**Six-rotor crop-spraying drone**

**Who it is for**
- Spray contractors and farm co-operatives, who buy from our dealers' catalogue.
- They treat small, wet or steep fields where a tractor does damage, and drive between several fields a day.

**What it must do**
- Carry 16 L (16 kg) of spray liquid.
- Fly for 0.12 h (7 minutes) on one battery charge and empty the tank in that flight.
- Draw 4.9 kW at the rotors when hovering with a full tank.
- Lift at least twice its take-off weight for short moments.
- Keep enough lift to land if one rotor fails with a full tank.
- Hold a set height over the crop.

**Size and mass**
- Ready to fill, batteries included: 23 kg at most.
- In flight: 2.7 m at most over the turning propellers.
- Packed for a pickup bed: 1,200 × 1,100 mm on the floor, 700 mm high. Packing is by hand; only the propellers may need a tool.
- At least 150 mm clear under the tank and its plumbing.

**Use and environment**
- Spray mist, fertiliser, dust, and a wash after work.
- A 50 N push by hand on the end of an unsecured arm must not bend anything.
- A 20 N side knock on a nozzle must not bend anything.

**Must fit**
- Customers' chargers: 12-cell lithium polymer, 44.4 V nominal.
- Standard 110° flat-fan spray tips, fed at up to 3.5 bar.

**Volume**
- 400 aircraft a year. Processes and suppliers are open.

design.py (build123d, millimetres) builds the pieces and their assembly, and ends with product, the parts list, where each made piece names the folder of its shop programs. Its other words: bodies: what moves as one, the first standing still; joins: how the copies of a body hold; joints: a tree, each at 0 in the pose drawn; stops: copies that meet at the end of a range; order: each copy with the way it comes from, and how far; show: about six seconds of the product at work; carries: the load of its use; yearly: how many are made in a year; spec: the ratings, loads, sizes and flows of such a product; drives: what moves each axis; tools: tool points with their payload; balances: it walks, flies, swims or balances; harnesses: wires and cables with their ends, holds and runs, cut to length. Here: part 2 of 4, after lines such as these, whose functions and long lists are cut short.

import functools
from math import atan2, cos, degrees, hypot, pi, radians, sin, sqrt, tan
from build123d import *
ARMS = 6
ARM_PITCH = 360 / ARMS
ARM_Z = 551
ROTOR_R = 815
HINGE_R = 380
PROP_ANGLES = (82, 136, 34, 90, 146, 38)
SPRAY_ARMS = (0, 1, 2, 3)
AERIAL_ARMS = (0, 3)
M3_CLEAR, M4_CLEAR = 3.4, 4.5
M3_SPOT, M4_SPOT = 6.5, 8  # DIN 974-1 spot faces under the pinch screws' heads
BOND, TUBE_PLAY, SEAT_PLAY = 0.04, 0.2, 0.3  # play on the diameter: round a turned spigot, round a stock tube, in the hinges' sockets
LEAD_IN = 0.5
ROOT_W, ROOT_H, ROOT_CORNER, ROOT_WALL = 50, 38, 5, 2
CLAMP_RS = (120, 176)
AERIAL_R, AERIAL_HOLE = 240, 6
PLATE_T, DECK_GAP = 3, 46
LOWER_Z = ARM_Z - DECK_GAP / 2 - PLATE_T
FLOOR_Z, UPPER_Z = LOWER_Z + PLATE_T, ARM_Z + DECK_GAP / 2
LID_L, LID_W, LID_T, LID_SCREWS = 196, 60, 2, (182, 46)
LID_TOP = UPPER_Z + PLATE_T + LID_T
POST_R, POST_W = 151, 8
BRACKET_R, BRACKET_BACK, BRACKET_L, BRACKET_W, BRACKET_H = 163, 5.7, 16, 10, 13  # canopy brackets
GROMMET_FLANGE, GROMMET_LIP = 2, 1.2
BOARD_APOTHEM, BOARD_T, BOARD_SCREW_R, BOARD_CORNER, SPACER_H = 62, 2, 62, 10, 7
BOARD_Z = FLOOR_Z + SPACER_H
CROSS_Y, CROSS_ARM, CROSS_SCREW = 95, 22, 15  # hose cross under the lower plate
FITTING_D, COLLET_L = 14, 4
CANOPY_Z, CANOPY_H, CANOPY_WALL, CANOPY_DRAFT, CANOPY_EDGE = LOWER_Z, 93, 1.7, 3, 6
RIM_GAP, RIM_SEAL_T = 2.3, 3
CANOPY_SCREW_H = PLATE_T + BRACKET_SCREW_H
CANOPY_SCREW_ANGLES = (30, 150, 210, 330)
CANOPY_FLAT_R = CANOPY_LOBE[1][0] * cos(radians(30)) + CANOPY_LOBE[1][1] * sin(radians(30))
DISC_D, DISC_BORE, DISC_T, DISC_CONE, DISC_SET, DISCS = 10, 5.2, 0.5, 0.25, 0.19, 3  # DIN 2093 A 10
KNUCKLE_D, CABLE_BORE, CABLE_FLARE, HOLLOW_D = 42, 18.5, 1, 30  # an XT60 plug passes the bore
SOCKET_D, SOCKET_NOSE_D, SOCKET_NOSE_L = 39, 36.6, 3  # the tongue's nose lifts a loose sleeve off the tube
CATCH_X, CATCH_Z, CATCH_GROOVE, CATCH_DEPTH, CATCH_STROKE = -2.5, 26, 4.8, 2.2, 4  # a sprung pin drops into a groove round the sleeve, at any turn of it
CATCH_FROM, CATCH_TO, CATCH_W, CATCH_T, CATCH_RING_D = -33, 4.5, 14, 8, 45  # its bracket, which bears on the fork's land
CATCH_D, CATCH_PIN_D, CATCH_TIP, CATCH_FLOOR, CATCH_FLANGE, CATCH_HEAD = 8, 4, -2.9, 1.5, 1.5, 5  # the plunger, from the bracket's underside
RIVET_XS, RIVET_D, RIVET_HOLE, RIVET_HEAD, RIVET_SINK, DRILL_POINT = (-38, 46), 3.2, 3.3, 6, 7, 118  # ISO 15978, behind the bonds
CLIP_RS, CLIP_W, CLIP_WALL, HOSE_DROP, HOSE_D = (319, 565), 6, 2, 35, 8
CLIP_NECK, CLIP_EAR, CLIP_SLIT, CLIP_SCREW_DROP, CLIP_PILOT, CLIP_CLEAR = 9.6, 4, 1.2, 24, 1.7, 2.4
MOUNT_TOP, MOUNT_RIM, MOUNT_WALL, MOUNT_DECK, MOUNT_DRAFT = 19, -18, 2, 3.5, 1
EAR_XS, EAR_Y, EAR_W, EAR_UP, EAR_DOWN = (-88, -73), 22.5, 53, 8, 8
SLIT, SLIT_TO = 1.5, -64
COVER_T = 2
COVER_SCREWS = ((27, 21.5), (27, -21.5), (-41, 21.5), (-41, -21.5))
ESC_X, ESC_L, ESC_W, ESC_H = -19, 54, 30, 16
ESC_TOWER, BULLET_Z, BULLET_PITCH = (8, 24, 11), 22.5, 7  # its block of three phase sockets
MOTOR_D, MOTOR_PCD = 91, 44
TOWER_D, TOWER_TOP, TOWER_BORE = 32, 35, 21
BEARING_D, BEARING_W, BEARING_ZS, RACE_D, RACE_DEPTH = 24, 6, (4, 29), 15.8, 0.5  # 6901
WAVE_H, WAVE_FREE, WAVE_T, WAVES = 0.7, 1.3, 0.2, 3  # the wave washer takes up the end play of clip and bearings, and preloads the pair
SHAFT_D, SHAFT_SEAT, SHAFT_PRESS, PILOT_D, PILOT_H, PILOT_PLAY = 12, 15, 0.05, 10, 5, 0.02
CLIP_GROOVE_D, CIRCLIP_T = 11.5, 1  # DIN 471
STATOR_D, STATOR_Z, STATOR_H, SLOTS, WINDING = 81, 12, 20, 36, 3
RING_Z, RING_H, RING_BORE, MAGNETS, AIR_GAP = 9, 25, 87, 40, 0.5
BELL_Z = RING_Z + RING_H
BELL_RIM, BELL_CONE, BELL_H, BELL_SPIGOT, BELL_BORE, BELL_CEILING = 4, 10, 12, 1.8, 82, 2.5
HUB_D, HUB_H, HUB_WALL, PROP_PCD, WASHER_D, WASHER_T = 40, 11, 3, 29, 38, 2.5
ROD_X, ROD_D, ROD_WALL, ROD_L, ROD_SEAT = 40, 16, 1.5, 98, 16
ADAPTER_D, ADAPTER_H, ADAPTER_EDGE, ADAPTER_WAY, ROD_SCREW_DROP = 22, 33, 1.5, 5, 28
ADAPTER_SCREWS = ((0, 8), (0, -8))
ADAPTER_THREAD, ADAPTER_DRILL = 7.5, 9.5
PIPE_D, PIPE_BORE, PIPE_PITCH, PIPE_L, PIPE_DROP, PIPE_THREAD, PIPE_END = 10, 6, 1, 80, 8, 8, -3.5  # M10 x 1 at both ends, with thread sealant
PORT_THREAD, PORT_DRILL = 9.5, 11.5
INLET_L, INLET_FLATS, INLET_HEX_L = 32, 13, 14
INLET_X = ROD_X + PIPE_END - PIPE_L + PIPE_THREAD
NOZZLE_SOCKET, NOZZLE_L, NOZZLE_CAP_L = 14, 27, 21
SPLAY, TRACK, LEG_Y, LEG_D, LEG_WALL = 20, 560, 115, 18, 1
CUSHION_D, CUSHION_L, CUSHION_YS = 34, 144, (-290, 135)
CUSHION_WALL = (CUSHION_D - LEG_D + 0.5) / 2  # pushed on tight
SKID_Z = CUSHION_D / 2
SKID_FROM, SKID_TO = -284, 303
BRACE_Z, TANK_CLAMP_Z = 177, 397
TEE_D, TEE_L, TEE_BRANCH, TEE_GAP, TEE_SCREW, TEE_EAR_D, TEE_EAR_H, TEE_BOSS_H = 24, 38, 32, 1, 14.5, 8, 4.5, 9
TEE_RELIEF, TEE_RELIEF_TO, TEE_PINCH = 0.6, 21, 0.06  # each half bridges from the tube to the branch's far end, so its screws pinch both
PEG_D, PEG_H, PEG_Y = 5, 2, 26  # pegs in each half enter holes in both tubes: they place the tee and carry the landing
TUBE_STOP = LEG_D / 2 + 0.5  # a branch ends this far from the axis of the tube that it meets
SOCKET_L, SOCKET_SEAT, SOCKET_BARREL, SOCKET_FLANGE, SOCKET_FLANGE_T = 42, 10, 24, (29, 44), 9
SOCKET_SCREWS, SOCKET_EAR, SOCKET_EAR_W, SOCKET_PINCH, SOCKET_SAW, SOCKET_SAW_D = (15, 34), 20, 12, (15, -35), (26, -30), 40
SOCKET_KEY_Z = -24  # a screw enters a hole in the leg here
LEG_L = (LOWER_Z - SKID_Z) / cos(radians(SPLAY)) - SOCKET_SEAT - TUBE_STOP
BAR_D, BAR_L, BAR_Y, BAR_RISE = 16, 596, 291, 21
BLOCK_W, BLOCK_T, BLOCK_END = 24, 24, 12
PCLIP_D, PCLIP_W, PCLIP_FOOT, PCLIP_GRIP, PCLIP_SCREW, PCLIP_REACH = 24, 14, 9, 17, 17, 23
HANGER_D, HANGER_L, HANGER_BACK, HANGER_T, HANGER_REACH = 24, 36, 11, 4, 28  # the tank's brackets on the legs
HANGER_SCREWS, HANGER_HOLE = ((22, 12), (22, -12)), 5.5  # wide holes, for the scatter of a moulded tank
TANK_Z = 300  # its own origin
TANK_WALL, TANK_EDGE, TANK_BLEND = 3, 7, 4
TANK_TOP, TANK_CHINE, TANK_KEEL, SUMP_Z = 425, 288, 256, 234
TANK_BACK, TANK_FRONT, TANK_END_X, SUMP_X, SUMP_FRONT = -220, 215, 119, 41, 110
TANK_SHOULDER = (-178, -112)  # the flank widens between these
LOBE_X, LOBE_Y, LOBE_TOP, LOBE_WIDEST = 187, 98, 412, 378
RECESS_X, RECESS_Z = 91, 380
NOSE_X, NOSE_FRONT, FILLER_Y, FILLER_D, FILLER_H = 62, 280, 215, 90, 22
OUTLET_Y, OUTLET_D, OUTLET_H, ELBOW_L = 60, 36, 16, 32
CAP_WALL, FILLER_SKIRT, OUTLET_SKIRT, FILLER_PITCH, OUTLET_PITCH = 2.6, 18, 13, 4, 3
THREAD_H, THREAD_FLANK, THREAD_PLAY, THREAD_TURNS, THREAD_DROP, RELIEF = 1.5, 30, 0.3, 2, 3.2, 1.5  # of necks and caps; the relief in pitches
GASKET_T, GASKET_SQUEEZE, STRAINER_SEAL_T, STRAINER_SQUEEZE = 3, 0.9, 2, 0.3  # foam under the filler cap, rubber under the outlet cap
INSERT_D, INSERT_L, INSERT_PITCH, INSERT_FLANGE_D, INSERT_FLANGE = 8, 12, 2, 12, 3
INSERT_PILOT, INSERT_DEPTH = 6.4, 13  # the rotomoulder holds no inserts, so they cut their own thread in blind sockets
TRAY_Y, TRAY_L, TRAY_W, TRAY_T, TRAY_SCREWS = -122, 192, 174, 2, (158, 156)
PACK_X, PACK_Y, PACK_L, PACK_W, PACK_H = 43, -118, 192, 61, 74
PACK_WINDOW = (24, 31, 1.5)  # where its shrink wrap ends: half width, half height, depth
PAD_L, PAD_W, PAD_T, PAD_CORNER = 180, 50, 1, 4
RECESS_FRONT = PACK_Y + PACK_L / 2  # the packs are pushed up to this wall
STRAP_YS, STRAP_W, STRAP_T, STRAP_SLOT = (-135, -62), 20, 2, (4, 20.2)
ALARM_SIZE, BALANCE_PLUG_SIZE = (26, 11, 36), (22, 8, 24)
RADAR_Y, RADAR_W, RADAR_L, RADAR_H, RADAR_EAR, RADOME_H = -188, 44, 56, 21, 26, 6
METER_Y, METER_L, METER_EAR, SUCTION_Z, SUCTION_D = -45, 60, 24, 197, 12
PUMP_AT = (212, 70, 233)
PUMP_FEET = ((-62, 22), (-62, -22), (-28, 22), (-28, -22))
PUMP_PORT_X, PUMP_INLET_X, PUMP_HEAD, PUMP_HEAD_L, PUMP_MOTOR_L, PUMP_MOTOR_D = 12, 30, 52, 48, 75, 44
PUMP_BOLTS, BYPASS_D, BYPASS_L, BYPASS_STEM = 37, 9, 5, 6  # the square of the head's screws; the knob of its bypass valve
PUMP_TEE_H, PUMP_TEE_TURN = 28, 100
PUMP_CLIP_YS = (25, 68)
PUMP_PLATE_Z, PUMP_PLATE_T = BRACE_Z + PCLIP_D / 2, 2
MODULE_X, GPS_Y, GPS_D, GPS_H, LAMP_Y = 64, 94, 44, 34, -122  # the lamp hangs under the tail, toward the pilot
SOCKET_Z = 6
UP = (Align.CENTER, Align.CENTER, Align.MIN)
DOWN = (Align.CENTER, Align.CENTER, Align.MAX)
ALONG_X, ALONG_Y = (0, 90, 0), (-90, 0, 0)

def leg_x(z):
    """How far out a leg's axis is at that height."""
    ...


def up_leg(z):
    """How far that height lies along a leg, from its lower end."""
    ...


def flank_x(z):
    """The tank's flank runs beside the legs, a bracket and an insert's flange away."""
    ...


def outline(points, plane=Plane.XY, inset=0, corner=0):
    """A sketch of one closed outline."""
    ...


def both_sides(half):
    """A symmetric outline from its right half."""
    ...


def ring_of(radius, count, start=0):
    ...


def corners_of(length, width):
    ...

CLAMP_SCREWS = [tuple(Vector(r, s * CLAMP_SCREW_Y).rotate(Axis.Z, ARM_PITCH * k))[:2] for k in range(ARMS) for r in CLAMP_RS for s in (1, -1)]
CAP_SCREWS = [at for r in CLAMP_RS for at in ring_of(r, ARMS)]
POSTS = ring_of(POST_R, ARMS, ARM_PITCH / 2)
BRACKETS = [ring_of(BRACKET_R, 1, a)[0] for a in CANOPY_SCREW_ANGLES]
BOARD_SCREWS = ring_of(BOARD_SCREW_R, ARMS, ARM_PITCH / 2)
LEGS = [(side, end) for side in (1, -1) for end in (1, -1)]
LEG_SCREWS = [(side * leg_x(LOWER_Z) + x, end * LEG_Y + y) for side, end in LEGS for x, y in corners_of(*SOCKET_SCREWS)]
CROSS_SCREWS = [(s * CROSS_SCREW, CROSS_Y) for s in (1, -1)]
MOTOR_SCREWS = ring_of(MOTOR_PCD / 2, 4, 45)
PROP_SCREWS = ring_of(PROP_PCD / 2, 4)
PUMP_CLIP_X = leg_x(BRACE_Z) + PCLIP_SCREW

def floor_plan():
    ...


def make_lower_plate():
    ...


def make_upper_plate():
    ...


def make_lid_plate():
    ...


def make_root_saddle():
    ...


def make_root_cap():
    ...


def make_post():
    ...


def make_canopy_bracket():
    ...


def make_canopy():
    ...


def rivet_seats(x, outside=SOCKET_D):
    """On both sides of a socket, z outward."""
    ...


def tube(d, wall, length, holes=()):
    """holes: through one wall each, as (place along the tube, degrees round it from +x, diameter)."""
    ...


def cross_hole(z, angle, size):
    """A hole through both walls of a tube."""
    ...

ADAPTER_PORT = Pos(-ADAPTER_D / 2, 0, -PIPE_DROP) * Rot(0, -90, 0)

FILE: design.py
def make_nozzle_adapter():
    """About the rod's axis, down from the mount's cover."""
    seat = (ROD_D + TUBE_PLAY) / 2
    with BuildPart() as adapter:
        Cylinder(ADAPTER_D / 2, ADAPTER_H, align=DOWN)
        chamfer(adapter.edges().sort_by(Axis.Z)[0], ADAPTER_EDGE)
        with Locations(Pos(0, 0, -ADAPTER_H) * Rot(180, 0, 0)):
            CounterSinkHole(seat, seat + LEAD_IN, ADAPTER_H - ROD_SEAT, 90)
            Hole(ADAPTER_WAY / 2, ADAPTER_H - PIPE_DROP)
        with Locations(ADAPTER_PORT):
            CounterBoreHole((PIPE_D - PIPE_PITCH) / 2, PIPE_D / 2, PORT_THREAD, PORT_DRILL)
        with Locations(*ADAPTER_SCREWS):
            CounterBoreHole(2.5 / 2, 3 / 2, ADAPTER_THREAD, ADAPTER_DRILL)
        with Locations((0, 0, -ROD_SCREW_DROP)):
            Cylinder(3 / 2, ADAPTER_D, rotation=ALONG_X, align=DOWN, mode=Mode.SUBTRACT)
    return adapter.part


def make_nozzle_rod():
    return tube(ROD_D, ROD_WALL, ROD_L)


# ================================================================ landing gear
SOCKET_FACE = Rot(0, SPLAY, 0)  # the face that meets the lower plate, in the leg's frame


def socket_plan(flange):
    with BuildSketch() as plan:
        if flange:
            RectangleRounded(*SOCKET_FLANGE, 3)
        else:
            Circle(SOCKET_BARREL / 2)
        Rectangle(SOCKET_EAR, SOCKET_EAR_W, align=(Align.MIN, Align.CENTER))
        fillet([v for v in plan.vertices() if abs(abs(v.Y) - SOCKET_EAR_W / 2) < 0.01 and 0 < v.X < SOCKET_EAR - 1], 5.2)
    return plan.sketch


def make_leg_socket():
    """z runs up the leg."""
    with BuildPart() as socket:
        extrude(socket_plan(True), SOCKET_FLANGE_T, both=True)
        extrude(socket_plan(False), -SOCKET_L)
        split(bisect_by=Plane(SOCKET_FACE), keep=Keep.BOTTOM)
        with Locations(Pos(0, 0, -SOCKET_L) * Rot(180, 0, 0)):
            CounterSinkHole(LEG_D / 2, LEG_D / 2 + LEAD_IN, SOCKET_L - SOCKET_SEAT, 90)
        with BuildSketch(Plane.XZ):
            SlotCenterPoint((SOCKET_SAW[0], -SOCKET_L), SOCKET_SAW, SOCKET_SAW_D)
        extrude(amount=SLIT / 2, both=True, mode=Mode.SUBTRACT)
        with Locations((SOCKET_PINCH[0], 0, SOCKET_PINCH[1])):
            Cylinder(M4_CLEAR / 2, SOCKET_EAR_W, rotation=ALONG_Y, align=UP, mode=Mode.SUBTRACT)
            Cylinder(4 / 2, SOCKET_EAR_W, rotation=ALONG_Y, align=DOWN, mode=Mode.SUBTRACT)
            with Locations((0, SOCKET_EAR_W / 2)):
                Cylinder(M4_SPOT / 2, SOCKET_EAR_W, rotation=ALONG_Y, align=UP, mode=Mode.SUBTRACT)
        with Locations((0, 0, SOCKET_KEY_Z)):
            Cylinder(3 / 2, SOCKET_BARREL, rotation=ALONG_Y, align=UP, mode=Mode.SUBTRACT)
        with Locations(*[SOCKET_FACE * Pos(x, y) for x, y in corners_of(*SOCKET_SCREWS)]):
            Hole(4 / 2, 2 * SOCKET_FLANGE_T)
    return socket.part


BRACE_L = 2 * (LEG_Y - TUBE_STOP)
PEG_END = PEG_Y - TUBE_STOP
LEG_HOLES = [*cross_hole(PEG_END, 0, PEG_D), *cross_hole(up_leg(BRACE_Z), 0, PEG_D), *cross_hole(up_leg(TANK_CLAMP_Z), 90, RIVET_HOLE),
             *cross_hole(up_leg(LOWER_Z) + SOCKET_KEY_Z, 90, RIVET_HOLE)]
SKID_HOLES = [hole for s in (1, -1) for hole in (*cross_hole(s * LEG_Y - SKID_FROM, 0, PEG_D), *cross_hole(BAR_Y - SKID_FROM, s * SPLAY, M3_CLEAR))]  # for either side
BRACE_HOLES = [*cross_hole(PEG_END, 0, PEG_D), *cross_hole(BRACE_L - PEG_END, 0, PEG_D)]
BAR_HOLES = [hole for s in (1, -1) for hole in cross_hole((BAR_L + s * TRACK) / 2, 90, M3_CLEAR)]


def make_leg():
    return tube(LEG_D, LEG_WALL, LEG_L, LEG_HOLES)


def make_skid():
    return tube(LEG_D, LEG_WALL, SKID_TO - SKID_FROM, SKID_HOLES)


def make_brace():
    return tube(LEG_D, LEG_WALL, BRACE_L, BRACE_HOLES)


def make_cross_bar():
    return tube(BAR_D, LEG_WALL, BAR_L, BAR_HOLES)


def make_cushion():
    return tube(CUSHION_D, CUSHION_WALL, CUSHION_L)


def tee_bores():
    with BuildPart() as bores:
        Cylinder((LEG_D - TEE_PINCH) / 2, TEE_L + 4, rotation=ALONG_X)
        Cylinder((LEG_D + TEE_RELIEF) / 2, TEE_RELIEF_TO, rotation=ALONG_Y, align=UP)
        with Locations((0, TEE_RELIEF_TO)):
            Cylinder((LEG_D - TEE_PINCH) / 2, TEE_BRANCH + 2 - TEE_RELIEF_TO, rotation=ALONG_Y, align=UP)
        with Locations((0, 0, LEG_D / 2 - PEG_H), (0, PEG_Y, LEG_D / 2 - PEG_H)):
            Cone(PEG_D / 2 - 0.2, PEG_D / 2, PEG_H + 1, align=UP, mode=Mode.SUBTRACT)
    return bores.part


def tee_holes():
    with BuildPart() as pins:
        with Locations((TEE_SCREW, TEE_SCREW, TEE_GAP / 2)):
            Cylinder(3.2 / 2, TEE_EAR_H, align=UP)
        with Locations((-TEE_SCREW, TEE_SCREW, TEE_GAP / 2)):
            Cylinder(2.4 / 2, TEE_BOSS_H, align=UP)
    return pins.part


def make_tee_half():
    """Two alike close round a tube along x and a branch along y; each screw passes one half and bites in the other."""
    lean = TEE_D / 2 * tan(radians(1.5))
    with BuildPart() as half:
        revolve(outline(both_sides([(TEE_L / 2, 0), (TEE_L / 2, TEE_D / 2)])), Axis.X)
        Cylinder(TEE_D / 2 - 0.2, TEE_BRANCH, rotation=ALONG_Y, align=UP)
        split(bisect_by=Plane.XY.offset(TEE_GAP / 2))
        for at, way in (((TEE_L / 2, 0, 0), (-1, 0)), ((-TEE_L / 2, 0, 0), (1, 0)), ((0, TEE_BRANCH, 0), (0, -1))):
            split(bisect_by=Plane(at, z_dir=(*way, -2 * lean / TEE_D)))
        extrude(outline(both_sides([(TEE_L / 2 - 1.5, 0), (TEE_L / 2 - 1.5, TEE_SCREW + 1), (TEE_D / 2 - 2, TEE_BRANCH - 4)]), Plane.XY.offset(TEE_GAP / 2)), 2.5, taper=2)
        for side, height in ((1, TEE_EAR_H), (-1, TEE_BOSS_H)):
            with Locations((side * TEE_SCREW, TEE_SCREW, TEE_GAP / 2)):
                Cone(TEE_EAR_D / 2, TEE_EAR_D / 2 - 0.3, height, align=UP)
        add(tee_bores(), mode=Mode.SUBTRACT)
        add(tee_holes(), mode=Mode.SUBTRACT)
    return half.part


def make_bar_block():
    """The skid runs along y, the cross bar along x above it."""
    with BuildPart() as block:
        extrude(outline(both_sides([(BLOCK_W / 2, -BLOCK_END), (BLOCK_W / 2, BAR_RISE + BLOCK_END)]), Plane.XZ, corner=3), BLOCK_T / 2, both=True)
        Cylinder((LEG_D + TUBE_PLAY) / 2, BLOCK_T, rotation=ALONG_Y, mode=Mode.SUBTRACT)
        Cylinder(M3_CLEAR / 2, BLOCK_W, rotation=ALONG_X, mode=Mode.SUBTRACT)
        with Locations((0, 0, BAR_RISE)):
            Cylinder((BAR_D + TUBE_PLAY) / 2, BLOCK_W, rotation=ALONG_X, mode=Mode.SUBTRACT)
            Cylinder(M3_CLEAR / 2, BLOCK_T, rotation=ALONG_Y, mode=Mode.SUBTRACT)
    return block.part


def tube_clamp_plan():
    with BuildSketch() as plan:
        Circle(PCLIP_D / 2)
        with Locations((-PCLIP_D / 2, 0)):
            Rectangle(PCLIP_GRIP, PCLIP_REACH, align=(Align.MIN, Align.MIN))
        fillet(plan.vertices().sort_by_distance((PCLIP_GRIP - PCLIP_D / 2, PCLIP_D / 2, 0))[0], 3.2)
    return plan.sketch


def make_tube_clamp():
    """One screw through both ears pinches the tube and fastens what the clamp carries."""
    with BuildPart() as clamp:
        extrude(tube_clamp_plan(), PCLIP_W / 2, both=True)
        Hole(LEG_D / 2)
        with Locations((PCLIP_FOOT - PCLIP_D / 2, 0)):
            Box(SLIT, PCLIP_REACH, PCLIP_W, align=(Align.MIN, Align.MIN, Align.CENTER), mode=Mode.SUBTRACT)
        with Locations((0, PCLIP_SCREW)):
            Cylinder(M4_CLEAR / 2, PCLIP_D, rotation=ALONG_X, mode=Mode.SUBTRACT)
    return clamp.part


def tank_bracket_plan():
    with BuildSketch() as plan:
        Circle(HANGER_D / 2)
        with Locations((-HANGER_BACK, 0)):
            Rectangle(HANGER_T, HANGER_REACH, align=(Align.MIN, Align.MIN))
            Rectangle(HANGER_T, HANGER_D, align=(Align.MAX, Align.CENTER), mode=Mode.SUBTRACT)
        fillet(plan.vertices().sort_by_distance((HANGER_T - HANGER_BACK, HANGER_D / 2, 0))[0], 5.2)
    return plan.sketch


def make_tank_bracket():
    """Bonded and riveted on a leg; its tab is screwed to two of the tank's inserts, metal on metal."""
    seat = (LEG_D + TUBE_PLAY) / 2
    with BuildPart() as bracket:
        extrude(tank_bracket_plan(), HANGER_L / 2, both=True)
        with Locations(Plane.XY.offset(HANGER_L / 2), Plane.YX.offset(HANGER_L / 2)):
            CounterSinkHole(seat, seat + LEAD_IN, HANGER_L, 90)
        with Locations(*[(0, y, z) for y, z in HANGER_SCREWS]):
            Cylinder(HANGER_HOLE / 2, HANGER_D, rotation=ALONG_X, mode=Mode.SUBTRACT)
        with Locations(*rivet_seats(0, HANGER_D)):
            CounterSinkHole(RIVET_HOLE / 2, RIVET_SINK / 2, HANGER_D / 4, DRILL_POINT)
    return bracket.part


# ================================================================ tank
def tank_block(front, side, plan):
    """What three outlines share, each drawn in by the tank's edge radius. front: x, z; side: y, z; plan: x, y."""
    with BuildPart() as block:
        extrude(outline(both_sides([(x, z - TANK_Z) for x, z in front]), Plane.XZ, TANK_EDGE), NOSE_FRONT, both=True)
        extrude(outline([(y, z - TANK_Z) for y, z in side], Plane.YZ, TANK_EDGE), NOSE_FRONT, both=True, mode=Mode.INTERSECT)
        if plan:
            extrude(outline(both_sides(plan), Plane.XY, TANK_EDGE), NOSE_FRONT, both=True, mode=Mode.INTERSECT)
    return block.part


@functools.cache
def tank_core():
    """The faceted body that the tank's skin stands an edge radius off."""
    chine_x = flank_x(TANK_CHINE)
    section = [(SUMP_X, TANK_KEEL), (chine_x, TANK_CHINE), (flank_x(TANK_TOP), TANK_TOP)]
    profile = [(TANK_BACK, 299), (-183, TANK_KEEL), (170, TANK_KEEL), (TANK_FRONT, 295), (TANK_FRONT, 385), (150, TANK_TOP), (-160, TANK_TOP), (TANK_BACK, 394)]
    plan = [(TANK_END_X, TANK_BACK), (TANK_END_X, TANK_SHOULDER[0]), (chine_x + 4, TANK_SHOULDER[1]),
            (chine_x + 4, -TANK_SHOULDER[1]), (TANK_END_X, -TANK_SHOULDER[0]), (TANK_END_X, TANK_FRONT)]
    with BuildPart() as core:
        add(tank_block(section, profile, plan))
        add(tank_block([*section[:2], (LOBE_X, LOBE_WIDEST), (LOBE_X - 9, LOBE_TOP)],  # lobes between the legs
                       [(-LOBE_Y, SUMP_Z), (LOBE_Y, SUMP_Z), (LOBE_Y, TANK_TOP), (-LOBE_Y, TANK_TOP)], None))
        add(tank_block([(SUMP_X, SUMP_Z), (SUMP_X, RECESS_Z - 20)],  # sump
                       [(TANK_BACK, SUMP_Z), (SUMP_FRONT, SUMP_Z), (SUMP_FRONT + 60, RECESS_Z), (TANK_BACK, RECESS_Z)], None))
        add(tank_block([(NOSE_X, TANK_CHINE), (NOSE_X, TANK_TOP)],  # nose under the filler
                       [(100, 305), (NOSE_FRONT - 45, 305), (NOSE_FRONT, 355), (NOSE_FRONT, TANK_TOP), (100, TANK_TOP)],
                       [(NOSE_X, 100), (NOSE_X, NOSE_FRONT - 30), (NOSE_X - 30, NOSE_FRONT)]))
        with Locations((0, RECESS_FRONT + TANK_EDGE, RECESS_Z - TANK_EDGE - TANK_Z)):  # battery recess
            Box(2 * (RECESS_X + TANK_EDGE), NOSE_FRONT, TANK_Z, align=(Align.CENTER, Align.MAX, Align.MIN), mode=Mode.SUBTRACT)
    return core.part


def creases(solid):
    """The edges at which two faces meet at an angle."""
    sides = {}
    for face in solid.faces():
        for edge in face.edges():
            sides.setdefault(edge, []).append(face)
    return ShapeList(e for e, pair in sides.items() if len(pair) == 2 and pair[0].normal_at(e @ 0.5).get_angle(pair[1].normal_at(e @ 0.5)) > 3)


@functools.cache
def tank_form(inset):
    with BuildPart() as form:
        add(tank_core())
        offset(amount=TANK_EDGE - inset, kind=Kind.ARC)
        fillet(creases(form.part), TANK_BLEND + inset)
    return form.part


def leg_frame(side, end, z):
    """On a leg at that height: z up the leg, x outward."""
    return Pos(side * leg_x(z), end * LEG_Y, z) * Rot(0, 0, 90 - 90 * side) * Rot(0, -SPLAY, 0)


FLIP = Rot(180, 0, 0)
HANGERS = [leg_frame(side, end, TANK_CLAMP_Z) * Rot(90 - 90 * side * end, 0, 0) for side, end in LEGS]
FLANK_INSERTS = [at * Pos(-HANGER_BACK - INSERT_FLANGE, y, z) * Rot(*ALONG_X) for at in HANGERS for y, z in HANGER_SCREWS]
TRAY_INSERTS = [Pos(x, TRAY_Y + y, RECESS_Z) for x, y in corners_of(*TRAY_SCREWS)]
SUMP_INSERTS = [Pos(x, y, SUMP_Z) * FLIP for x, y in ((RADAR_EAR, RADAR_Y), (-RADAR_EAR, RADAR_Y), (0, METER_Y + METER_EAR), (0, METER_Y - METER_EAR))]
INSERTS = FLANK_INSERTS + TRAY_INSERTS + SUMP_INSERTS
FILLER_BORE, OUTLET_BORE, NECK_EDGE = 76, 23, 1.5
NECKS = ((Pos(0, FILLER_Y, TANK_TOP - TANK_Z), FILLER_D, FILLER_PITCH, FILLER_H, FILLER_BORE),
         (Pos(0, OUTLET_Y, SUMP_Z - TANK_Z) * FLIP, OUTLET_D, OUTLET_PITCH, OUTLET_H, OUTLET_BORE))
TANK_INSERTS = [Pos(0, 0, -TANK_Z) * at for at in INSERTS]


def coarse_thread(d, pitch, top, turns):
    """A right-handed ridge, a quarter of the pitch wide at its crest, whose upper end lies toward +x at that height."""
    r, depth, z = d / 2, THREAD_H + 0.2, top - turns * pitch
    crest, foot = pitch / 8, pitch / 8 + depth * tan(radians(THREAD_FLANK))
    with BuildPart() as ridge:
        with BuildLine():
            Helix(pitch, turns * pitch, r, center=(0, 0, z))
        sweep(outline([(r - depth, z - foot), (r, z - crest), (r, z + crest), (r - depth, z + foot)], Plane.XZ), is_frenet=True)
    return ridge.part


def tank_skin():
    """The outside as moulded, with both necks still shut. Their threads end a quarter turn from the mould's parting."""
    with BuildPart() as skin:
        add(tank_form(0))
        for at, d, pitch, height, _ in NECKS:
            r = d / 2 - THREAD_H
            revolve(outline([(0, -TANK_WALL), (r, -TANK_WALL), (r, height - NECK_EDGE), (r - NECK_EDGE, height), (0, height)], Plane(at * Location(Plane.XZ))), Axis(at))
            with Locations(at * Rot(0, 0, 90)):
                add(coarse_thread(d, pitch, height - THREAD_DROP, THREAD_TURNS))
        with Locations(*TANK_INSERTS):
            Cylinder(INSERT_PILOT / 2, INSERT_DEPTH, align=DOWN, mode=Mode.SUBTRACT)
    return skin.part


def tank_room():
    """The wall wraps each insert's socket, so it is nowhere pierced and no insert is wetted."""
    with BuildPart() as boss:
        Cone(INSERT_PILOT / 2 + TANK_WALL, INSERT_PILOT / 2 + TANK_WALL + 0.5, INSERT_DEPTH + TANK_WALL, align=DOWN)
        fillet(boss.edges().sort_by(Axis.Z)[0], TANK_WALL + 0.5)
    with BuildPart() as room:
        add(tank_form(TANK_WALL))
        for at, d, _, height, _ in NECKS:
            with Locations(at * Pos(0, 0, height - TANK_WALL)):
                Cylinder(d / 2 - THREAD_H - TANK_WALL, height + TANK_WALL, align=DOWN)
            for z, blend, size in ((-TANK_WALL, fillet, TANK_WALL), (height - TANK_WALL, chamfer, 1)):
                centre = (at * Pos(0, 0, z)).position
                blend(room.edges().filter_by(GeomType.CIRCLE).filter_by(lambda e: (e.arc_center - centre).length < 0.1), size)
        with Locations(*TANK_INSERTS):
            add(boss.part, mode=Mode.SUBTRACT)
    return room.part


def make_tank():
    with BuildPart() as tank:
        add(tank_skin())
        add(tank_room(), mode=Mode.SUBTRACT)
        for at, _, _, height, bore in NECKS:
            with Locations(at * Pos(0, 0, height)):
                Hole(bore / 2, 2 * TANK_WALL)
    return tank.part


VENT_HOLE_D, OUTLET_BOSS_H, OUTLET_PORT, CAP_TAPER = 1.5, 8, 12, 0.6
GASKET_D = FILLER_D + 1.5  # it springs into the groove behind the cap's thread


def cap_skin(d, skirt, ribs):
    """A cap, closed end up; z = 0 is the inside of its crown."""
    r = d / 2 + CAP_WALL
    with BuildPart() as cap:
        revolve(outline([(0, -skirt), (r + 0.3, -skirt), (r - 0.3, CAP_WALL - 1), (r - 1.3, CAP_WALL), (0, CAP_WALL)], Plane.XZ))
        with Locations((0, 0, -skirt)), PolarLocations(r - 0.9, ribs, 10):
            Cone(2, 1.5, skirt, align=UP)
    return cap.part


def cap_thread_z(pitch, seal):
    """Where a cap's groove passes +x when it bears under the neck's ridge, with that much seal between them."""
    return THREAD_PLAY * tan(radians(THREAD_FLANK)) - 0.05 - seal - THREAD_DROP - pitch / 4


def threaded_cap(skin, d, pitch, skirt, seal):
    major = d / 2 + THREAD_PLAY
    minor, groove = major - THREAD_H, major + 0.1
    with BuildPart() as cap:
        add(skin)
        revolve(outline([(0, 0), (minor - CAP_TAPER, 0), (minor - CAP_TAPER, -LEAD_IN), (groove, -LEAD_IN), (groove, -RELIEF * pitch), (minor, -RELIEF * pitch),
                         (minor, -skirt), (0, -skirt)], Plane.XZ), mode=Mode.SUBTRACT)
        with Locations(*[Pos(0, 0, -turn * pitch) * Rot(0, 0, 180) for turn in range(int(skirt / pitch) + 1)]):
            add(coarse_thread(2 * major, pitch, cap_thread_z(pitch, seal) + pitch / 2, 1), mode=Mode.SUBTRACT)
    return cap.part


FILLER_FIT = (FILLER_D, FILLER_PITCH, FILLER_SKIRT, GASKET_T - GASKET_SQUEEZE)
OUTLET_FIT = (OUTLET_D, OUTLET_PITCH, OUTLET_SKIRT, STRAINER_SEAL_T - STRAINER_SQUEEZE)


def filler_cap_skin():
    return cap_skin(FILLER_D, FILLER_SKIRT, 18)


def make_filler_cap():
    with BuildPart() as cap:
        add(threaded_cap(filler_cap_skin(), *FILLER_FIT))
        Hole(VENT_HOLE_D / 2)
    return cap.part


def outlet_cap_skin():
    with BuildPart() as cap:
        add(cap_skin(OUTLET_D, OUTLET_SKIRT, 9))
        Cone(OUTLET_PORT / 2 + 3.3, OUTLET_PORT / 2 + 3, OUTLET_BOSS_H, align=UP)
    return cap.part


def make_outlet_cap():
    with BuildPart() as cap:
        add(threaded_cap(outlet_cap_skin(), *OUTLET_FIT))
        Hole(OUTLET_PORT / 2)
    return cap.part


def make_filler_gasket():
    return tube(GASKET_D, (GASKET_D - FILLER_BORE) / 2, GASKET_T)


def make_battery_plate():
    with BuildPart() as plate:
        with BuildSketch():
            RectangleRounded(TRAY_W, TRAY_L, 6)
            with Locations(*[(s * PACK_X + e * (PACK_W + STRAP_SLOT[0]) / 2, y - TRAY_Y) for s in (1, -1) for e in (1, -1) for y in STRAP_YS]):
                Rectangle(*STRAP_SLOT, mode=Mode.SUBTRACT)
            with GridLocations(2 * PACK_X, 28, 2, 6):
                SlotOverall(42, 14, mode=Mode.SUBTRACT)
            with Locations((0, -28)), GridLocations(8, 44, 2, 3):
                SlotOverall(8, 3, rotation=90, mode=Mode.SUBTRACT)
        extrude(amount=TRAY_T)
        with Locations(*corners_of(*TRAY_SCREWS)):
            Hole(M4_CLEAR / 2)
    return plate.part


def make_pack_pad():
    with BuildPart() as pad:
        extrude(outline(both_sides([(PAD_W / 2, -PAD_L / 2), (PAD_W / 2, PAD_L / 2)]), corner=PAD_CORNER), PAD_T)
    return pad.part


def make_pump_plate():
    """Its origin lies under the pump's."""
    edge = PUMP_CLIP_X - PUMP_AT[0] + 9
    with BuildPart() as plate:
        extrude(outline([(-71, -31), (-15, -55), (edge, -55), (edge, 8), (-17, 8), (-17, 31), (-71, 31)], corner=4), PUMP_PLATE_T)
        with Locations(*PUMP_FEET, *[(PUMP_CLIP_X - PUMP_AT[0], y - PUMP_AT[1]) for y in PUMP_CLIP_YS]):
            Hole(M4_CLEAR / 2)
    return plate.part


# ================================================================ bought parts
HEADS = {"ISO4762": {3: (5.5, 3, 2.5), 4: (7, 4, 3)}, "ISO7380": {3: (5.7, 1.65, 2), 4: (7.6, 2.2, 2.5)}, "TAPPING": {2.2: (4.2, 1.8, 1.5), 2.9: (5.5, 2.4, 2)}}


@functools.cache
def screw(name):
    standard, size = name.split()
    d, length = (float(v) for v in size.lstrip("M").split("x"))
    across, high, key = HEADS[standard][d] if standard in HEADS else (d, 0, d / 2)
    with BuildPart() as bolt:
        Cylinder(d / 2, length, align=DOWN)
        if high:
            Cylinder(across / 2, high, align=UP)
            chamfer(bolt.edges().sort_by(Axis.Z)[-1], high * (0.1 if standard == "ISO4762" else 0.6))
        with BuildSketch(Plane.XY.offset(high)):
            RegularPolygon(key / 2, 6, major_radius=False)
        extrude(amount=-key / 2, mode=Mode.SUBTRACT)
    return bolt.part


def lock_nut(d):
    flats, hexagon, high = {3: (5.5, 2.4, 4), 4: (7, 3.2, 5)}[d]
    with BuildPart() as nut:
        with BuildSketch():
            RegularPolygon(flats / 2, 6, major_radius=False)
        extrude(amount=hexagon)
        Cylinder(flats / 2 - 0.3, high, align=UP)
        Hole(d / 2)
    return nut.part


def make_disc_spring():
    """At its free height."""
    with BuildPart() as disc:
        revolve(outline([(DISC_D / 2, 0), (DISC_D / 2, DISC_T), (DISC_BORE / 2, DISC_T + DISC_CONE), (DISC_BORE / 2, DISC_CONE)], Plane.XZ))
    return disc.part


def make_wave_washer():
    """At its free height."""
    rise, count = (WAVE_FREE - WAVE_T) / 2, 8 * WAVES
    rims = [Edge.make_spline([(x, y, rise * (1 - cos(2 * pi * WAVES * k / count))) for k, (x, y) in enumerate(ring_of(r, count))], periodic=True, parameters=list(range(count + 1)))
            for r in (SHAFT_D / 2 + 0.1, RACE_D / 2)]
    with BuildPart() as washer:
        add(Solid.extrude(Face.make_surface_from_curves(*rims), (0, 0, WAVE_T)))
    return washer.part


def make_rim_seal():
    with BuildPart() as seal:
        with BuildSketch():
            add(floor_plan())
            offset(amount=RIM_SEAL_T)
            add(floor_plan(), mode=Mode.SUBTRACT)
        extrude(amount=PLATE_T)
    return seal.part


def sink_depth(d):
    """How deep a rivet's countersink is at that diameter."""
    return (RIVET_SINK - d) / 2 / tan(radians(DRILL_POINT / 2))


def rivet(bore, outside=SOCKET_D):
    """A blind rivet as set in a tube of that bore; its head lies below the socket's outside, so a sleeve passes over it."""
    r, bulb, top = RIVET_D / 2, 2.3, -sink_depth(RIVET_HEAD)
    tail = sqrt((bore / 2) ** 2 - bulb ** 2) - outside / 2
    with BuildPart() as piece:
        revolve(outline([(0, top - 1), (0.9, top - 1), (0.9, top), (RIVET_HEAD / 2, top), (r, -sink_depth(RIVET_D)), (r, tail), (bulb, tail), (bulb, tail - 1), (1, tail - 2), (0, tail - 2)], Plane.XZ))
    return piece.part


def make_o_ring():
    with BuildPart() as ring:
        Torus(KNUCKLE_D / 2 + 1, 1)
    return ring.part


def make_catch_body():
    """The plunger's barrel; the spring in it is not drawn."""
    r, room, head, top = CATCH_PIN_D / 2 + 0.05, CATCH_PIN_D / 2 + 0.75, CATCH_D / 2 + 1.5, CATCH_T + CATCH_HEAD
    ceiling = CATCH_FLOOR + CATCH_FLANGE + CATCH_STROKE
    with BuildPart() as body:
        revolve(outline([(r, 0), (CATCH_D / 2, 0), (CATCH_D / 2, CATCH_T), (head, CATCH_T), (head, top), (r, top),
                         (r, ceiling), (room, ceiling), (room, CATCH_FLOOR), (r, CATCH_FLOOR)], Plane.XZ))
    return body.part


def make_catch_pin():
    """With its knob."""
    r, flange, knob, top = CATCH_PIN_D / 2, CATCH_PIN_D / 2 + 0.6, 5, CATCH_T + CATCH_HEAD
    with BuildPart() as pin:
        revolve(outline([(0, CATCH_TIP), (r - 0.3, CATCH_TIP), (r, CATCH_TIP + 0.3), (r, CATCH_FLOOR), (flange, CATCH_FLOOR), (flange, CATCH_FLOOR + CATCH_FLANGE),
                         (r, CATCH_FLOOR + CATCH_FLANGE), (r, top + 0.2), (knob, top + 0.2), (knob, top + 8), (0, top + 8)], Plane.XZ))
    return pin.part


def grommet(hole, bore, panel=PLATE_T):
    r, w = hole / 2, GROMMET_FLANGE
    with BuildPart() as ring:
        revolve(outline([(bore / 2, -w), (r + GROMMET_LIP, -w), (r + GROMMET_LIP, panel + w), (bore / 2, panel + w)], Plane.XZ, corner=1.5))
        revolve(outline([(r, 0), (hole, 0), (hole, panel), (r, panel)], Plane.XZ), mode=Mode.SUBTRACT)
    return ring.part


def make_stator():
    """Frameless 8120 stator: yoke, wound teeth and tooth tips."""
    with BuildPart() as stator:
        with BuildSketch():
            Circle(27)
            with PolarLocations(STATOR_D / 2 - 7, SLOTS):
                Rectangle(14, 2.6)
            with PolarLocations(STATOR_D / 2 - 0.7, SLOTS):
                Rectangle(1.2, 5.2)
            Circle((TOWER_D + BOND / 2) / 2, mode=Mode.SUBTRACT)
        extrude(amount=STATOR_H)
        revolve(outline([(28, -WINDING), (38, -WINDING), (38, STATOR_H + WINDING), (28, STATOR_H + WINDING)], Plane.XZ, corner=2.5))
    return stator.part


def make_magnet_ring():
    magnet = (RING_BORE - STATOR_D) / 2 - AIR_GAP
    with BuildPart() as ring:
        Cylinder(MOTOR_D / 2, RING_H, align=UP)
        Hole(RING_BORE / 2)
        with Locations((0, 0, STATOR_Z - RING_Z)), PolarLocations(RING_BORE / 2 - magnet, MAGNETS):
            Box(magnet + 0.2, 5.4, STATOR_H, align=(Align.MIN, Align.CENTER, Align.MIN))
    return ring.part


def bearing_ring(d, play):
    """From that diameter to the inner race; the balls are drawn in one with the outer ring."""
    r, middle = RACE_D / 2 + play, BEARING_W / 2
    with BuildPart() as ring:
        revolve(outline([(d / 2, 0), (r, 0), (r, middle - RACE_DEPTH), (r - RACE_DEPTH, middle), (r, middle + RACE_DEPTH), (r, BEARING_W), (d / 2, BEARING_W)], Plane.XZ))
    return ring.part


def make_circlip():
    with BuildPart() as clip:
        with BuildSketch():
            Circle(CLIP_GROOVE_D / 2 + 1.8)
            Circle(CLIP_GROOVE_D / 2, mode=Mode.SUBTRACT)
            Rectangle(SHAFT_D, 1.5, align=(Align.MIN, Align.CENTER), mode=Mode.SUBTRACT)
        extrude(amount=CIRCLIP_T)
    return clip.part


def module(size, sockets=()):
    """A cased unit; sockets: x, side, pins of each JST GH socket."""
    with BuildPart() as case:
        with BuildSketch():
            RectangleRounded(*size[:2], 3)
        extrude(amount=size[2])
        chamfer(case.edges().group_by(Axis.Z)[-1], 1)
        for x, side, pins in sockets:
            with Locations((x, side * size[1] / 2, SOCKET_Z)):
                Box(1.25 * pins + 1.6, 6.4, 4.6, mode=Mode.SUBTRACT)
    return case.part


def make_speed_controller():
    with BuildPart() as case:
        add(module((ESC_L, ESC_W, ESC_H)))
        with Locations((1 - ESC_L / 2, 0, ESC_H)):
            Box(*ESC_TOWER, align=(Align.MIN, Align.CENTER, Align.MIN))
    return case.part


def make_gps():
    with BuildPart() as gps:
        revolve(outline([(0, 0), (12, 0), (12, 2), (4, 4), (4, GPS_H - 13), (GPS_D / 2, GPS_H - 13), (GPS_D / 2, GPS_H - 4), (GPS_D / 2 - 4, GPS_H), (0, GPS_H)], Plane.XZ))
    return gps.part


AERIAL_DROP, AERIAL_STUD, AERIAL_GRIP, AERIAL_BARB = ROOT_H / 2 - 0.5, 7, 2.6, 0.6


def make_aerial():
    with BuildPart() as aerial:
        revolve(outline([(0, AERIAL_STUD), (2, AERIAL_STUD), (AERIAL_HOLE / 2 + AERIAL_BARB, AERIAL_GRIP), (AERIAL_HOLE / 2, AERIAL_GRIP), (AERIAL_HOLE / 2, 0),
                         (4, 0), (4, -3), (2.5, -3), (2.5, -22), (4.5, -24), (4.5, -88), (0, -88)], Plane.XZ))
        with Locations((-7, 0, -30)):
            Cylinder(3.2, 58, align=DOWN)
    return aerial.part


def make_radar():
    with BuildPart() as radar:
        add(module((RADAR_W, RADAR_L, RADAR_H)))
        with BuildSketch():
            SlotCenterToCenter(2 * RADAR_EAR, 10)
        extrude(amount=2)
        with Locations((RADAR_EAR, 0), (-RADAR_EAR, 0)):
            Hole(M4_CLEAR / 2)
    return radar.part


def make_pack():
    with BuildPart() as pack:
        Box(PACK_W, PACK_L, PACK_H, align=UP)
        fillet(pack.edges(), 5)
        with BuildSketch(Plane.XZ.offset(PACK_L / 2)), Locations((0, PACK_H / 2)):
            Ellipse(*PACK_WINDOW[:2])
        extrude(amount=-PACK_WINDOW[2], mode=Mode.SUBTRACT)
    return pack.part


def balance_pins(z, side=0.64):
    with BuildPart() as pins:
        with Locations((0, 0, z)), GridLocations(3, 3, 7, 2):  # Micro-Fit 2x7
            Box(side, side, 6, align=DOWN)
    return pins.part


def make_balance_plug():
    with BuildPart() as plug:
        add(module(BALANCE_PLUG_SIZE))
        add(balance_pins(BALANCE_PLUG_SIZE[2], 0.6), mode=Mode.SUBTRACT)
    return plug.part


def make_cell_alarm():
    width, thick, length = ALARM_SIZE
    with BuildPart() as alarm:
        add(module((width, thick, length - thick)))
        add(balance_pins(0))
        with Locations((width / 4, 0), (-width / 4, 0)):  # buzzers
            Cylinder(thick / 2 - 0.2, length, align=UP)
    return alarm.part


def make_strap():
    with BuildPart() as strap:
        with BuildSketch(Plane.XZ) as loop:
            Rectangle(PACK_W + 2 * STRAP_T, PACK_H + PAD_T + TRAY_T + 2 * STRAP_T)
            fillet(loop.vertices().group_by(Axis.Y)[-1], 5 + STRAP_T)
            offset(amount=-STRAP_T, mode=Mode.SUBTRACT)
            with Locations((0, (PACK_H + PAD_T + TRAY_T) / 2 + STRAP_T)):  # the end that is laid back over it
                Rectangle(PACK_W - 12, STRAP_T, align=(Align.CENTER, Align.MIN))
        extrude(amount=STRAP_W / 2, both=True)
    return strap.part


def make_insert():
    with BuildPart() as insert:
        Cylinder(INSERT_D / 2, INSERT_L, align=DOWN)
        Cylinder(INSERT_FLANGE_D / 2, INSERT_FLANGE, align=UP)
        Hole(4 / 2)
    return insert.part


def fitting(hose, reach, ways, drop=0, thread=0, thread_l=0):
    """A push-in fitting. Its ports lie drop below z = 0, where its stud, if it has one, begins."""
    body, bore = hose / 2 + 3, hose / 4 + 1
    with BuildPart() as piece:
        if thread:
            with BuildSketch():
                RegularPolygon(body + 0.3, 6, major_radius=False, rotation=30)
            extrude(amount=-drop - body - 0.5)
            Cylinder(thread / 2, thread_l, align=UP)
        else:
            with BuildSketch():
                SlotCenterToCenter(2 * CROSS_SCREW, 7)
                Circle(body + 3.5)
            extrude(amount=-2 * drop)
            with Locations((CROSS_SCREW, 0), (-CROSS_SCREW, 0)):
                Hole(M3_CLEAR / 2)
        for way in ways:
            with Locations(Pos(0, 0, -drop) * Rot(0, 0, way) * Rot(*ALONG_X)):
                with Locations((0, 0, body - 1)):
                    Cylinder(body - 0.5, reach - COLLET_L - body + 1, align=UP)
                Cylinder(bore, reach, align=UP, mode=Mode.SUBTRACT)
        with Locations((0, 0, -drop)):
            Cylinder(bore + 1.5, 2 * bore + 1, mode=Mode.SUBTRACT)
            if thread:
                Cylinder(thread / 2 - 1.2, drop + thread_l, align=UP, mode=Mode.SUBTRACT)
    return piece.part

def make_inlet():
    """A straight push-in fitting with a female thread; x runs toward its mouth."""
    with BuildPart() as piece:
        with BuildSketch(Plane.YZ):
            RegularPolygon(INLET_FLATS / 2, 6, major_radius=False)
        extrude(amount=INLET_HEX_L)
        Cylinder(INLET_FLATS / 2 - 0.2, INLET_L - COLLET_L, rotation=ALONG_X, align=UP)
        with Locations(Rot(0, -90, 0)):
            CounterBoreHole(PIPE_BORE / 2, PIPE_D / 2, PIPE_THREAD + 1, INLET_L)
    return piece.part


def collet(hose):
    """The release ring in a fitting's mouth."""
    with BuildPart() as ring:
        revolve(outline([(-COLLET_L, hose / 2), (-COLLET_L, hose / 2 + 1.5), (-3, hose / 2 + 1.5), (-3, hose / 2 + 2.5), (0, hose / 2 + 2.5), (0, hose / 2)]), Axis.X)
    return ring.part


def make_nozzle_body():
    with BuildPart() as body:
        revolve(outline([(2.5, 0), ((ROD_D + TUBE_PLAY) / 2, 0), ((ROD_D + TUBE_PLAY) / 2, NOZZLE_SOCKET), (10, NOZZLE_SOCKET), (10, -3), (8, -4), (8, -NOZZLE_L), (2.5, -NOZZLE_L)], Plane.XZ))
        with Locations(Pos(0, 0, -12) * Rot(*ALONG_X)):  # anti-drip valve
            for start, radius, length in ((5, 6, 8), (12, 12, 13), (25, 7.5, 8)):
                with Locations((0, 0, start)):
                    Cylinder(radius, length, align=UP)
    return body.part


def make_nozzle_cap():
    with BuildPart() as cap:
        revolve(outline([(0, 0), (12, 0), (12, -13), (9.5, -NOZZLE_CAP_L), (0, -NOZZLE_CAP_L)], Plane.XZ))
        extrude(outline(both_sides([(11, -14), (15.5, -8), (15.5, 0)]), Plane.XZ), 2.5, both=True)
        Hole(4)
    return cap.part


def make_nozzle_tip():
    with BuildPart() as tip:
        revolve(outline([(2.5, 0), (4, 0), (4, -NOZZLE_CAP_L - 3), (0.6, -NOZZLE_CAP_L - 3), (0.6, -NOZZLE_CAP_L), (2.5, 2 - NOZZLE_CAP_L)], Plane.XZ))
        extrude(outline([(0, -NOZZLE_CAP_L - 1), (1, -NOZZLE_CAP_L - 3), (-1, -NOZZLE_CAP_L - 3)], Plane.YZ), 5, both=True, mode=Mode.SUBTRACT)
    return tip.part


STRAINER_D, STRAINER_SEAL_D = 21, OUTLET_D - 4


def make_strainer():
    with BuildPart() as strainer:
        revolve(outline([(9, 0), (STRAINER_D / 2, 0), (STRAINER_D / 2, 40), (0, 40), (0, 38.5), (9, 38.5)], Plane.XZ))
        with Locations((0, 0, 21)), PolarLocations(10, 12):
            Box(4, 1.5, 30, mode=Mode.SUBTRACT)
    return strainer.part


METER_DROP = SUMP_Z - INSERT_FLANGE - SUCTION_Z


def make_flow_meter():
    with BuildPart() as meter:
        with BuildSketch():
            SlotCenterToCenter(2 * METER_EAR, 11)
        extrude(amount=-2)
        Cylinder(17, METER_DROP + 9, align=DOWN)
        with Locations((METER_EAR, 0), (-METER_EAR, 0)):
            Hole(M4_CLEAR / 2)
        with Locations((0, 0, -METER_DROP)):
            Cylinder(SUCTION_D / 2 + 2, METER_L, rotation=ALONG_Y)
            Cylinder(4, METER_L, rotation=ALONG_Y, mode=Mode.SUBTRACT)
    return meter.part


PUMP_STAND = PUMP_AT[2] - PUMP_PLATE_Z - PUMP_PLATE_T


def pump_runner(play):
    """Rotor can and shaft."""
    return outline([(-72, 0), (-72, 3 + play / 20), (-68 - play, 3 + play / 20), (-68 - play, 17 + play), (-30 + play, 17 + play), (-30 + play, 3 + play / 20), (-3, 3 + play / 20), (-3, 0)])


def make_pump():
    with BuildPart() as pump:
        Cylinder(PUMP_MOTOR_D / 2, PUMP_MOTOR_L, rotation=ALONG_X, align=DOWN)
        with BuildSketch(Plane.YZ.offset(-18)):
            RectangleRounded(PUMP_HEAD - 5, PUMP_HEAD - 5, 12)
        extrude(amount=18)
        with BuildSketch(Plane.YZ):
            RectangleRounded(PUMP_HEAD, PUMP_HEAD, 10)
        extrude(amount=PUMP_HEAD_L - 8)
        with BuildSketch(Plane.YZ):
            Circle(13)
        extrude(amount=PUMP_HEAD_L)
        with BuildSketch(Plane.YZ), GridLocations(PUMP_BOLTS, PUMP_BOLTS, 2, 2):
            Circle(3.5)
        extrude(amount=PUMP_HEAD_L - 5)
        with Locations(Plane.YZ.offset(PUMP_HEAD_L - 5)), GridLocations(PUMP_BOLTS, PUMP_BOLTS, 2, 2):
            Hole(3 / 2, 10)
        with Locations(Plane.YZ.offset(PUMP_HEAD_L)):
            Hole(5 / 2, BYPASS_STEM + 2)
        with Locations((PUMP_INLET_X, 0)):
            Cylinder(SUCTION_D / 2 + 1, PUMP_HEAD / 2 + 12, rotation=ALONG_Y, align=DOWN)
        with Locations((-45, 0, 2 - PUMP_MOTOR_D / 2)):
            Box(48, 58, 4, align=DOWN)
        with Locations(*[(x, y, -PUMP_STAND) for x, y in PUMP_FEET]):
            Cylinder(6, PUMP_STAND - PUMP_MOTOR_D / 2, align=UP)
            Cylinder(2, 9, align=UP, mode=Mode.SUBTRACT)
        revolve(pump_runner(0.5), Axis.X, mode=Mode.SUBTRACT)
        with Locations((-10, 0), (20, 0)):  # crank room and valve room
            Cylinder(13, 10, rotation=ALONG_X, mode=Mode.SUBTRACT)
        with Locations((21, 0)):
            Cylinder(7, 30, rotation=ALONG_X, mode=Mode.SUBTRACT)
        with Locations((PUMP_INLET_X, 0)):
            Cylinder(4, PUMP_HEAD, rotation=ALONG_Y, align=DOWN, mode=Mode.SUBTRACT)
        with Locations((PUMP_PORT_X, 0)):
            Cylinder(10 / 2, PUMP_HEAD, align=UP, mode=Mode.SUBTRACT)
    return pump.part


def make_bypass_knob():
    with BuildPart() as knob:
        Cylinder(BYPASS_D / 2, BYPASS_L, align=UP)
        chamfer(knob.edges().sort_by(Axis.Z)[-1], 1)
        Cylinder(5 / 2, BYPASS_STEM, align=DOWN)
        with Locations((0, 0, BYPASS_L)):
            Box(BYPASS_D, 1, 1.5, align=DOWN, mode=Mode.SUBTRACT)
    return knob.part


def make_pump_rotor():
    with BuildPart() as rotor:
        revolve(pump_runner(0), Axis.X)
        with Locations((-10, 0, 1.5)):  # eccentric
            Cylinder(10, 8, rotation=ALONG_X)
    return rotor.part


# ================================================================ places
ACROSS = Location(Plane.YZ)  # a flat piece stood across an arm or a leg
ARM = [Rot(0, 0, ARM_PITCH * k) * Pos(0, 0, ARM_Z) for k in range(ARMS)]
HINGE = [at * Pos(HINGE_R, 0) for at in ARM]
CATCH = [at * Pos(CATCH_X, 0, CATCH_Z) for at in HINGE]
MOUNT = [at * Pos(ROTOR_R, 0) for at in ARM]
MOTOR = [at * Pos(0, 0, MOUNT_TOP) for at in MOUNT]
ROTOR = [at * Rot(0, 0, PROP_ANGLES[k] - ARM_PITCH * k) for k, at in enumerate(MOTOR)]
HUB_Z = BELL_Z + BELL_H
COVER = [at * Pos(0, 0, MOUNT_RIM - COVER_T) for at in MOUNT]
ADAPTER = [COVER[k] * Pos(ROD_X, 0) for k in SPRAY_ARMS]
INLET = [COVER[k] * Pos(INLET_X, 0, -PIPE_DROP) * Rot(0, 0, 180) for k in SPRAY_ARMS]
NOZZLE = [COVER[k] * Pos(ROD_X, 0, -ROD_SEAT - ROD_L) * Rot(0, 0, 180 * (k < 2) - ARM_PITCH * k) for k in SPRAY_ARMS]  # valves face the centre line
AERIAL = [ARM[k] * Pos(AERIAL_R, 0, -AERIAL_DROP) * Rot(0, 0, ARM_PITCH * k) for k in AERIAL_ARMS]
SOCKETS = [leg_frame(side, end, LOWER_Z) for side, end in LEGS]
TEES = [leg_frame(side, end, SKID_Z) * ACROSS for side, end in LEGS] + [leg_frame(side, end, BRACE_Z) * ACROSS * Rot(0, 0, 90 * side * end) for side, end in LEGS]
TEE_HALVES = [at * Rot(0, turn, 0) for at in TEES for turn in (0, 180)]  # outer, inner
BLOCKS = [Pos(side * TRACK / 2, BAR_Y, SKID_Z) for side in (1, -1)]
BLOCK_BOLTS = [(at * way, grip) for at, side in zip(BLOCKS, (1, -1)) for way, grip in ((Rot(0, 90 * side, 0), BLOCK_W), (Pos(0, 0, BAR_RISE) * Rot(90, 0, 0), BLOCK_T))]
PUMP = Pos(*PUMP_AT)
PUMP_CLAMPS = [Location(Plane((leg_x(BRACE_Z), y, BRACE_Z), (0, 0, -1), (0, -1, 0))) for y in PUMP_CLIP_YS]
PUMP_TEE = PUMP * Pos(PUMP_PORT_X, 0, PUMP_HEAD / 2) * Rot(0, 0, PUMP_TEE_TURN) * FLIP
CROSS, CROSS_DROP, CROSS_WAYS = Pos(0, CROSS_Y, LOWER_Z), FITTING_D / 2 + 0.5, (45, 135, 225, 315)
FILLER_CAP = Pos(0, FILLER_Y, TANK_TOP + FILLER_H + GASKET_T - GASKET_SQUEEZE)
OUTLET_CAP = Pos(0, OUTLET_Y, SUMP_Z - OUTLET_H - STRAINER_SEAL_T + STRAINER_SQUEEZE) * FLIP
OUTLET_ELBOW_Z = OUTLET_CAP.position.Z - OUTLET_BOSS_H
OUTLET_ELBOW = Pos(0, OUTLET_Y, OUTLET_ELBOW_Z) * Rot(0, 0, 180)  # beside the meter's inlet, so that a loop of hose pulls off both
OUTLET_MOUTH = OUTLET_ELBOW * Pos(ELBOW_L - COLLET_L, 0, SUCTION_Z - OUTLET_ELBOW_Z)
INLET_MOUTHS = [at * Pos(INLET_L, 0) for at in INLET]
TEE_MOUTHS = [PUMP_TEE * Rot(0, 0, way) * Pos(CROSS_ARM, 0, -PUMP_TEE_H) for way in (0, 180)]
CROSS_MOUTHS = [CROSS * Rot(0, 0, way) * Pos(CROSS_ARM + 6, 0, -CROSS_DROP) for way in CROSS_WAYS]
RADAR = Pos(0, RADAR_Y, SUMP_Z - INSERT_FLANGE) * FLIP
METER = Pos(0, METER_Y, SUMP_Z - INSERT_FLANGE) * Rot(0, 0, 90)
HANGER_RIVETS = [at * seat for at in HANGERS for seat in rivet_seats(0, HANGER_D)]
WASHER_M4 = (9, 2.35, 0.8)  # ISO 7089: outside, width of the ring, thickness
CANOPY_SEAT = CANOPY_FLAT_R - (CANOPY_SCREW_H - 3) * tan(radians(CANOPY_DRAFT))

SCREWS = {  # name: standard size, places. Those in metal threads take medium threadlocker
    "Saddle screw": ("ISO7380 M3x8", [Pos(x, y, LOWER_Z) * FLIP for x, y in CLAMP_SCREWS]),
    "Clamp screw": ("ISO4762 M3x35", [Pos(x, y, UPPER_Z + PLATE_T) for x, y in CLAMP_SCREWS]),
    "Cap screw": ("ISO7380 M3x6", [Pos(x, y, UPPER_Z + PLATE_T) for x, y in CAP_SCREWS]),
    "Post screw": ("ISO7380 M3x8", [Pos(x, y, LOWER_Z) * FLIP for x, y in POSTS] + [Pos(x, y, UPPER_Z + PLATE_T) for x, y in POSTS]),
    "Bracket screw": ("ISO7380 M3x8", [Pos(x, y, LOWER_Z) * FLIP for x, y in BRACKETS]),
    "Board screw": ("ISO4762 M3x12", [Pos(x, y, BOARD_Z + BOARD_T) for x, y in BOARD_SCREWS]),
    "Lid screw": ("ISO7380 M3x5", [Pos(x, y, LID_TOP) for x, y in corners_of(*LID_SCREWS)]),
    "Canopy screw": ("ISO7380 M3x6", [Rot(0, 0, a) * Pos(CANOPY_SEAT, 0, CANOPY_Z + CANOPY_SCREW_H) * Rot(*ALONG_X) for a in CANOPY_SCREW_ANGLES]),
    "Cross screw": ("ISO4762 M3x18", [Pos(x, y, LOWER_Z - 2 * CROSS_DROP) * FLIP for x, y in CROSS_SCREWS]),
    "Socket screw": ("ISO7380 M4x8", [Pos(x, y, LOWER_Z + PLATE_T) for x, y in LEG_SCREWS]),
    "Leg screw": ("ISO4762 M4x12", [at * Pos(SOCKET_PINCH[0], SOCKET_EAR_W / 2, SOCKET_PINCH[1]) * Rot(*ALONG_Y) for at in SOCKETS]),
    "Leg key screw": ("ISO7380 M3x6", [at * Pos(0, SOCKET_BARREL / 2, SOCKET_KEY_Z) * Rot(*ALONG_Y) for at in SOCKETS]),
    "Tee screw": ("TAPPING 2.9x13", [at * Pos(TEE_SCREW, TEE_SCREW, TEE_GAP / 2 + TEE_EAR_H) for at in TEE_HALVES]),
    "Block screw": ("ISO4762 M3x30", [at * Pos(0, 0, grip / 2) for at, grip in BLOCK_BOLTS]),
    "Tank screw": ("ISO7380 M4x12", [at * Pos(0, 0, INSERT_FLANGE + HANGER_T + WASHER_M4[2]) for at in FLANK_INSERTS]),
    "Insert screw": ("ISO7380 M4x10", [at * Pos(0, 0, INSERT_FLANGE + TRAY_T) for at in TRAY_INSERTS + SUMP_INSERTS]),
    "Pump screw": ("ISO7380 M4x8", [Pos(PUMP_AT[0] + x, PUMP_AT[1] + y, PUMP_PLATE_Z) * FLIP for x, y in PUMP_FEET]),
    "Pump clamp screw": ("ISO7380 M4x25", [Pos(PUMP_CLIP_X, y, PUMP_PLATE_Z + PUMP_PLATE_T) for y in PUMP_CLIP_YS]),
    "Clip screw": ("TAPPING 2.2x9.5", [ARM[k] * Pos(r, CLIP_EAR, -CLIP_SCREW_DROP) * Rot(*ALONG_Y) for k in SPRAY_ARMS for r in CLIP_RS]),
    "Collar screw": ("ISO4762 M3x16", [at * Pos(x, s * EAR_Y, EAR_UP) for at in MOUNT for x in EAR_XS for s in (1, -1)]),
    "Motor screw": ("ISO7380 M4x10", [at * Pos(x, y, -MOUNT_DECK) * FLIP for at in MOTOR for x, y in MOTOR_SCREWS]),
    "Cover screw": ("ISO4762 M3x8", [at * Pos(x, y) * FLIP for at in COVER for x, y in COVER_SCREWS]),
    "Adapter screw": ("ISO7380 M3x8", [at * Pos(x, y, COVER_T) for at in ADAPTER for x, y in ADAPTER_SCREWS]),
    "Rod screw": ("ISO4762 M3x4", [at * Pos(-ROD_D / 2 - 4, 0, -ROD_SCREW_DROP) * Rot(0, -90, 0) for at in ADAPTER]),
    "Prop screw": ("ISO4762 M3x20", [at * Pos(x, y, HUB_Z + HUB_H + WASHER_T) for at in ROTOR for x, y in PROP_SCREWS]),
}


def copies(piece, places):
    return [place * piece for place in places]


def screws(name):
    size, places = SCREWS[name]
    return copies(screw(size), places)


if __name__ == "__main__":
    assembly = Compound(children=[
        Pos(0, 0, LOWER_Z) * make_lower_plate(),  # Lower plate-1
        Pos(0, 0, LOWER_Z) * make_rim_seal(),  # Rim seal-1
        Pos(0, 0, UPPER_Z) * make_upper_plate(),  # Upper plate-1
        Pos(0, 0, UPPER_Z + PLATE_T) * make_lid_plate(),  # Lid plate-1
        Pos(0, 0, CANOPY_Z) * make_canopy(),  # Canopy-1
        *copies(make_root_saddle(), [at * Pos(r, 0, -DECK_GAP / 2) * ACROSS for at in ARM for r in CLAMP_RS]),  # Root saddle
        *copies(make_root_cap(), [at * Pos(r, 0, DECK_GAP / 2) * FLIP * ACROSS for at in ARM for r in CLAMP_RS]),  # Root cap
        *copies(make_post(), [at * Rot(0, 0, ARM_PITCH / 2) * Pos(POST_R, 0, -DECK_GAP / 2) for at in ARM]),  # Post
        *copies(make_canopy_bracket(), [Rot(0, 0, a) * Pos(BRACKET_R, 0, FLOOR_Z) for a in CANOPY_SCREW_ANGLES]),  # Canopy bracket
